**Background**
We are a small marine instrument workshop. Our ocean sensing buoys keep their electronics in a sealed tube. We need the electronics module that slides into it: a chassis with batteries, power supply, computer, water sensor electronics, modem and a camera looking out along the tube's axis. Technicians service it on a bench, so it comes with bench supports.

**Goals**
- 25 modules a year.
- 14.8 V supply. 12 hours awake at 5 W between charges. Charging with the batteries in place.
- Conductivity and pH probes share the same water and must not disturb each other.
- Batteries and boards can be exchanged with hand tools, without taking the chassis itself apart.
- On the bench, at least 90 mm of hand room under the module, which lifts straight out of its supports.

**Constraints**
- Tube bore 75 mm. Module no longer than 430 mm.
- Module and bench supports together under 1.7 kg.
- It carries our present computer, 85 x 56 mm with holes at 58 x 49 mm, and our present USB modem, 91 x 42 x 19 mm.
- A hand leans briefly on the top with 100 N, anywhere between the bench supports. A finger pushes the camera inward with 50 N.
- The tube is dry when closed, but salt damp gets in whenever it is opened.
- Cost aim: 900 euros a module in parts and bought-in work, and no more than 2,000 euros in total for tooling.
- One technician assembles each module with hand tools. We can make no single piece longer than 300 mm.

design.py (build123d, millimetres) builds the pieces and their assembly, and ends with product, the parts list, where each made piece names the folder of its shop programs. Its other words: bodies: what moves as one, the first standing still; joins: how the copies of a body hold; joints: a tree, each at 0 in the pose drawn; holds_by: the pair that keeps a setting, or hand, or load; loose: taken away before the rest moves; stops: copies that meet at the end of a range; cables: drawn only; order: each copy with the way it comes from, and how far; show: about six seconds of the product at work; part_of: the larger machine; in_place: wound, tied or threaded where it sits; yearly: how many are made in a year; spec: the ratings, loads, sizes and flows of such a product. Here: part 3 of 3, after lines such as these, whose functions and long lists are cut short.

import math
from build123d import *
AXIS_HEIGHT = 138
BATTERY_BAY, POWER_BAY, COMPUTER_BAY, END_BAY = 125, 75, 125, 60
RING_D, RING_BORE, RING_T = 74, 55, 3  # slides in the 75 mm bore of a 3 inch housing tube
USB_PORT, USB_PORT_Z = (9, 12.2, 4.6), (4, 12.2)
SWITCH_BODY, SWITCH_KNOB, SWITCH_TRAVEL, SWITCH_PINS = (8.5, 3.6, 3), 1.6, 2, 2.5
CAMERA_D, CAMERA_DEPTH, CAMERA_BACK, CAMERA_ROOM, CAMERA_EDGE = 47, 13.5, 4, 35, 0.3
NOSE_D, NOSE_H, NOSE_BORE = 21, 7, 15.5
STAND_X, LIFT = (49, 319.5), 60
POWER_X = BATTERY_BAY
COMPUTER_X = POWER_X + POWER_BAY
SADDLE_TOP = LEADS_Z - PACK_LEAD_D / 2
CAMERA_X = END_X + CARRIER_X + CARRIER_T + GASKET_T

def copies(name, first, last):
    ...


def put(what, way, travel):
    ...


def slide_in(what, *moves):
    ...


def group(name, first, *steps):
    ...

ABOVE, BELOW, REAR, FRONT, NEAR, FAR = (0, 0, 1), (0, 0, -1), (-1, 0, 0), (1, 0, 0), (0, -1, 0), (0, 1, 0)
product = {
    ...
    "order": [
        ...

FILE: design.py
        group("module", "End bay-1",
              put("Computer bay-1", REAR, 10), put(copies("Ring screw", 9, 12), REAR, 14), put(copies("Lock nut", 9, 12), FRONT, 8),
              put("Power bay-1", REAR, 10), put(copies("Ring screw", 5, 8), REAR, 14), put(copies("Lock nut", 5, 8), FRONT, 8),
              put("Battery bay-1", REAR, 10), put(copies("Ring screw", 1, 4), REAR, 14), put(copies("Lock nut", 1, 4), FRONT, 8),
              slide_in("Insulating plate-1", (0, 0, SADDLE_TOP), (0, -75, 0)), put(copies("Power spacer", 1, 4), ABOVE, 8), put(copies("Board nut", 1, 4), BELOW, 6),
              slide_in("@sensor unit", (0, 0, -4), (0, -72, 0)), put(copies("Board screw", 1, 4), ABOVE, 8),
              slide_in("@power unit", (0, 0, 3), (0, -66, 0)), put(copies("Power screw", 1, 4), ABOVE, 8),
              put("@computer stack", NEAR, 76), put("@modem unit", NEAR, 76),
              put(["Lock nut-19", "Lock nut-21"], NEAR, 12), put(["Lock nut-20", "Lock nut-22"], FAR, 12), put(copies("Clamp screw", 7, 10), BELOW, 18),
              *[slide_in(f"USB plug-{n}", (37.2, 0, 0), (0, 0, -height), (0, -50, 0)) for n, height in enumerate(USB_PORT_Z, 1)],
              # The camera's lead is threaded through nut and stem from behind, small plug first, before the module goes in.
              put("@camera body", FRONT, 42), slide_in("Wing nut-1", (-11, 0, 0), (0, -48, 0)),
              put("Camera module-1", FRONT, 20), put(copies("Module screw", 1, 4), FRONT, 22), put("@camera lid", FRONT, 14), put(copies("Cover screw", 1, 4), FRONT, 16),
              put(copies("Thermistor", 1, 2), ABOVE, 5), put("@upper pack", NEAR, 76), put("@lower pack", NEAR, 76), put(copies("Clamp screw", 1, 6), ABOVE, 18), put(copies("Lock nut", 13, 18), BELOW, 10),
              # The leads are drawn through the rings and plugged in where the units lie, the packs' last.
              put("Power plug-1", REAR, 9), slide_in("Signal plug-1", (15, 0, 0), (0, 30, 0)), put(["Signal plug-2", "Control plug-2"], ABOVE, 20),
              slide_in("Control plug-1", (0, 0, 6), (0, -35, 0)), slide_in("Cell plug-1", (0, 0, 9), (0, -42, 0)),
              slide_in("Clock cell-1", (0, 0, 4), (0, 30, 0)),
              # The fuses hang on their leads until they are laid on the saddles.
              *[slide_in(f"{kind} fuse-{n}", (0, 0, lift), (13.5, 0, 0), (0, side * 35, 0)) for kind, lift in (("Pack", 9), ("Tap", 6)) for n, side in ((1, -1), (2, 1))],
              {"put": copies("Cable tie", 1, 2), "in_place": "tied"},
              # From the lowest cell up; the first charge then wakes the protector.
              put("Bullet plug-1", ABOVE, 12), slide_in("Tap plug-1", (32, 0, 0), (0, 35, 0)), put("Plus plug-1", ABOVE, 12),
              put("Bullet plug-2", BELOW, 12), slide_in("Tap plug-2", (32, 0, 0), (0, -35, 0)), put("Plus plug-2", BELOW, 12)),
        put("@module", ABOVE, 40),
    ],
    "show": [
        {"move": {"main switch": SWITCH_TRAVEL}, "seconds": 1},
        {"light": True, "seconds": 1},
        {"move": {"lift out": LIFT}, "seconds": 2},
        {"move": {"lift out": 0}, "seconds": 2},
    ],
    "spec": {"grams": 1500, "volts": 14.8, "watts": 5, "run_hours": 12, "loads": [  # a hand on the rails, a finger on the camera
        *[{"on": bay, "newtons": 100, "way": list(BELOW), "at": [x, 0, AXIS_HEIGHT + RING_D / 2]}
          for bay, x in (("Battery bay-1", BATTERY_BAY / 2), ("Power bay-1", POWER_X + POWER_BAY / 2), ("Computer bay-1", COMPUTER_X + COMPUTER_BAY / 2))],
        {"on": "Camera cover-1", "newtons": 50, "way": list(REAR), "at": [CAMERA_X + CAMERA_DEPTH + NOSE_H, 0, AXIS_HEIGHT]}]},
}
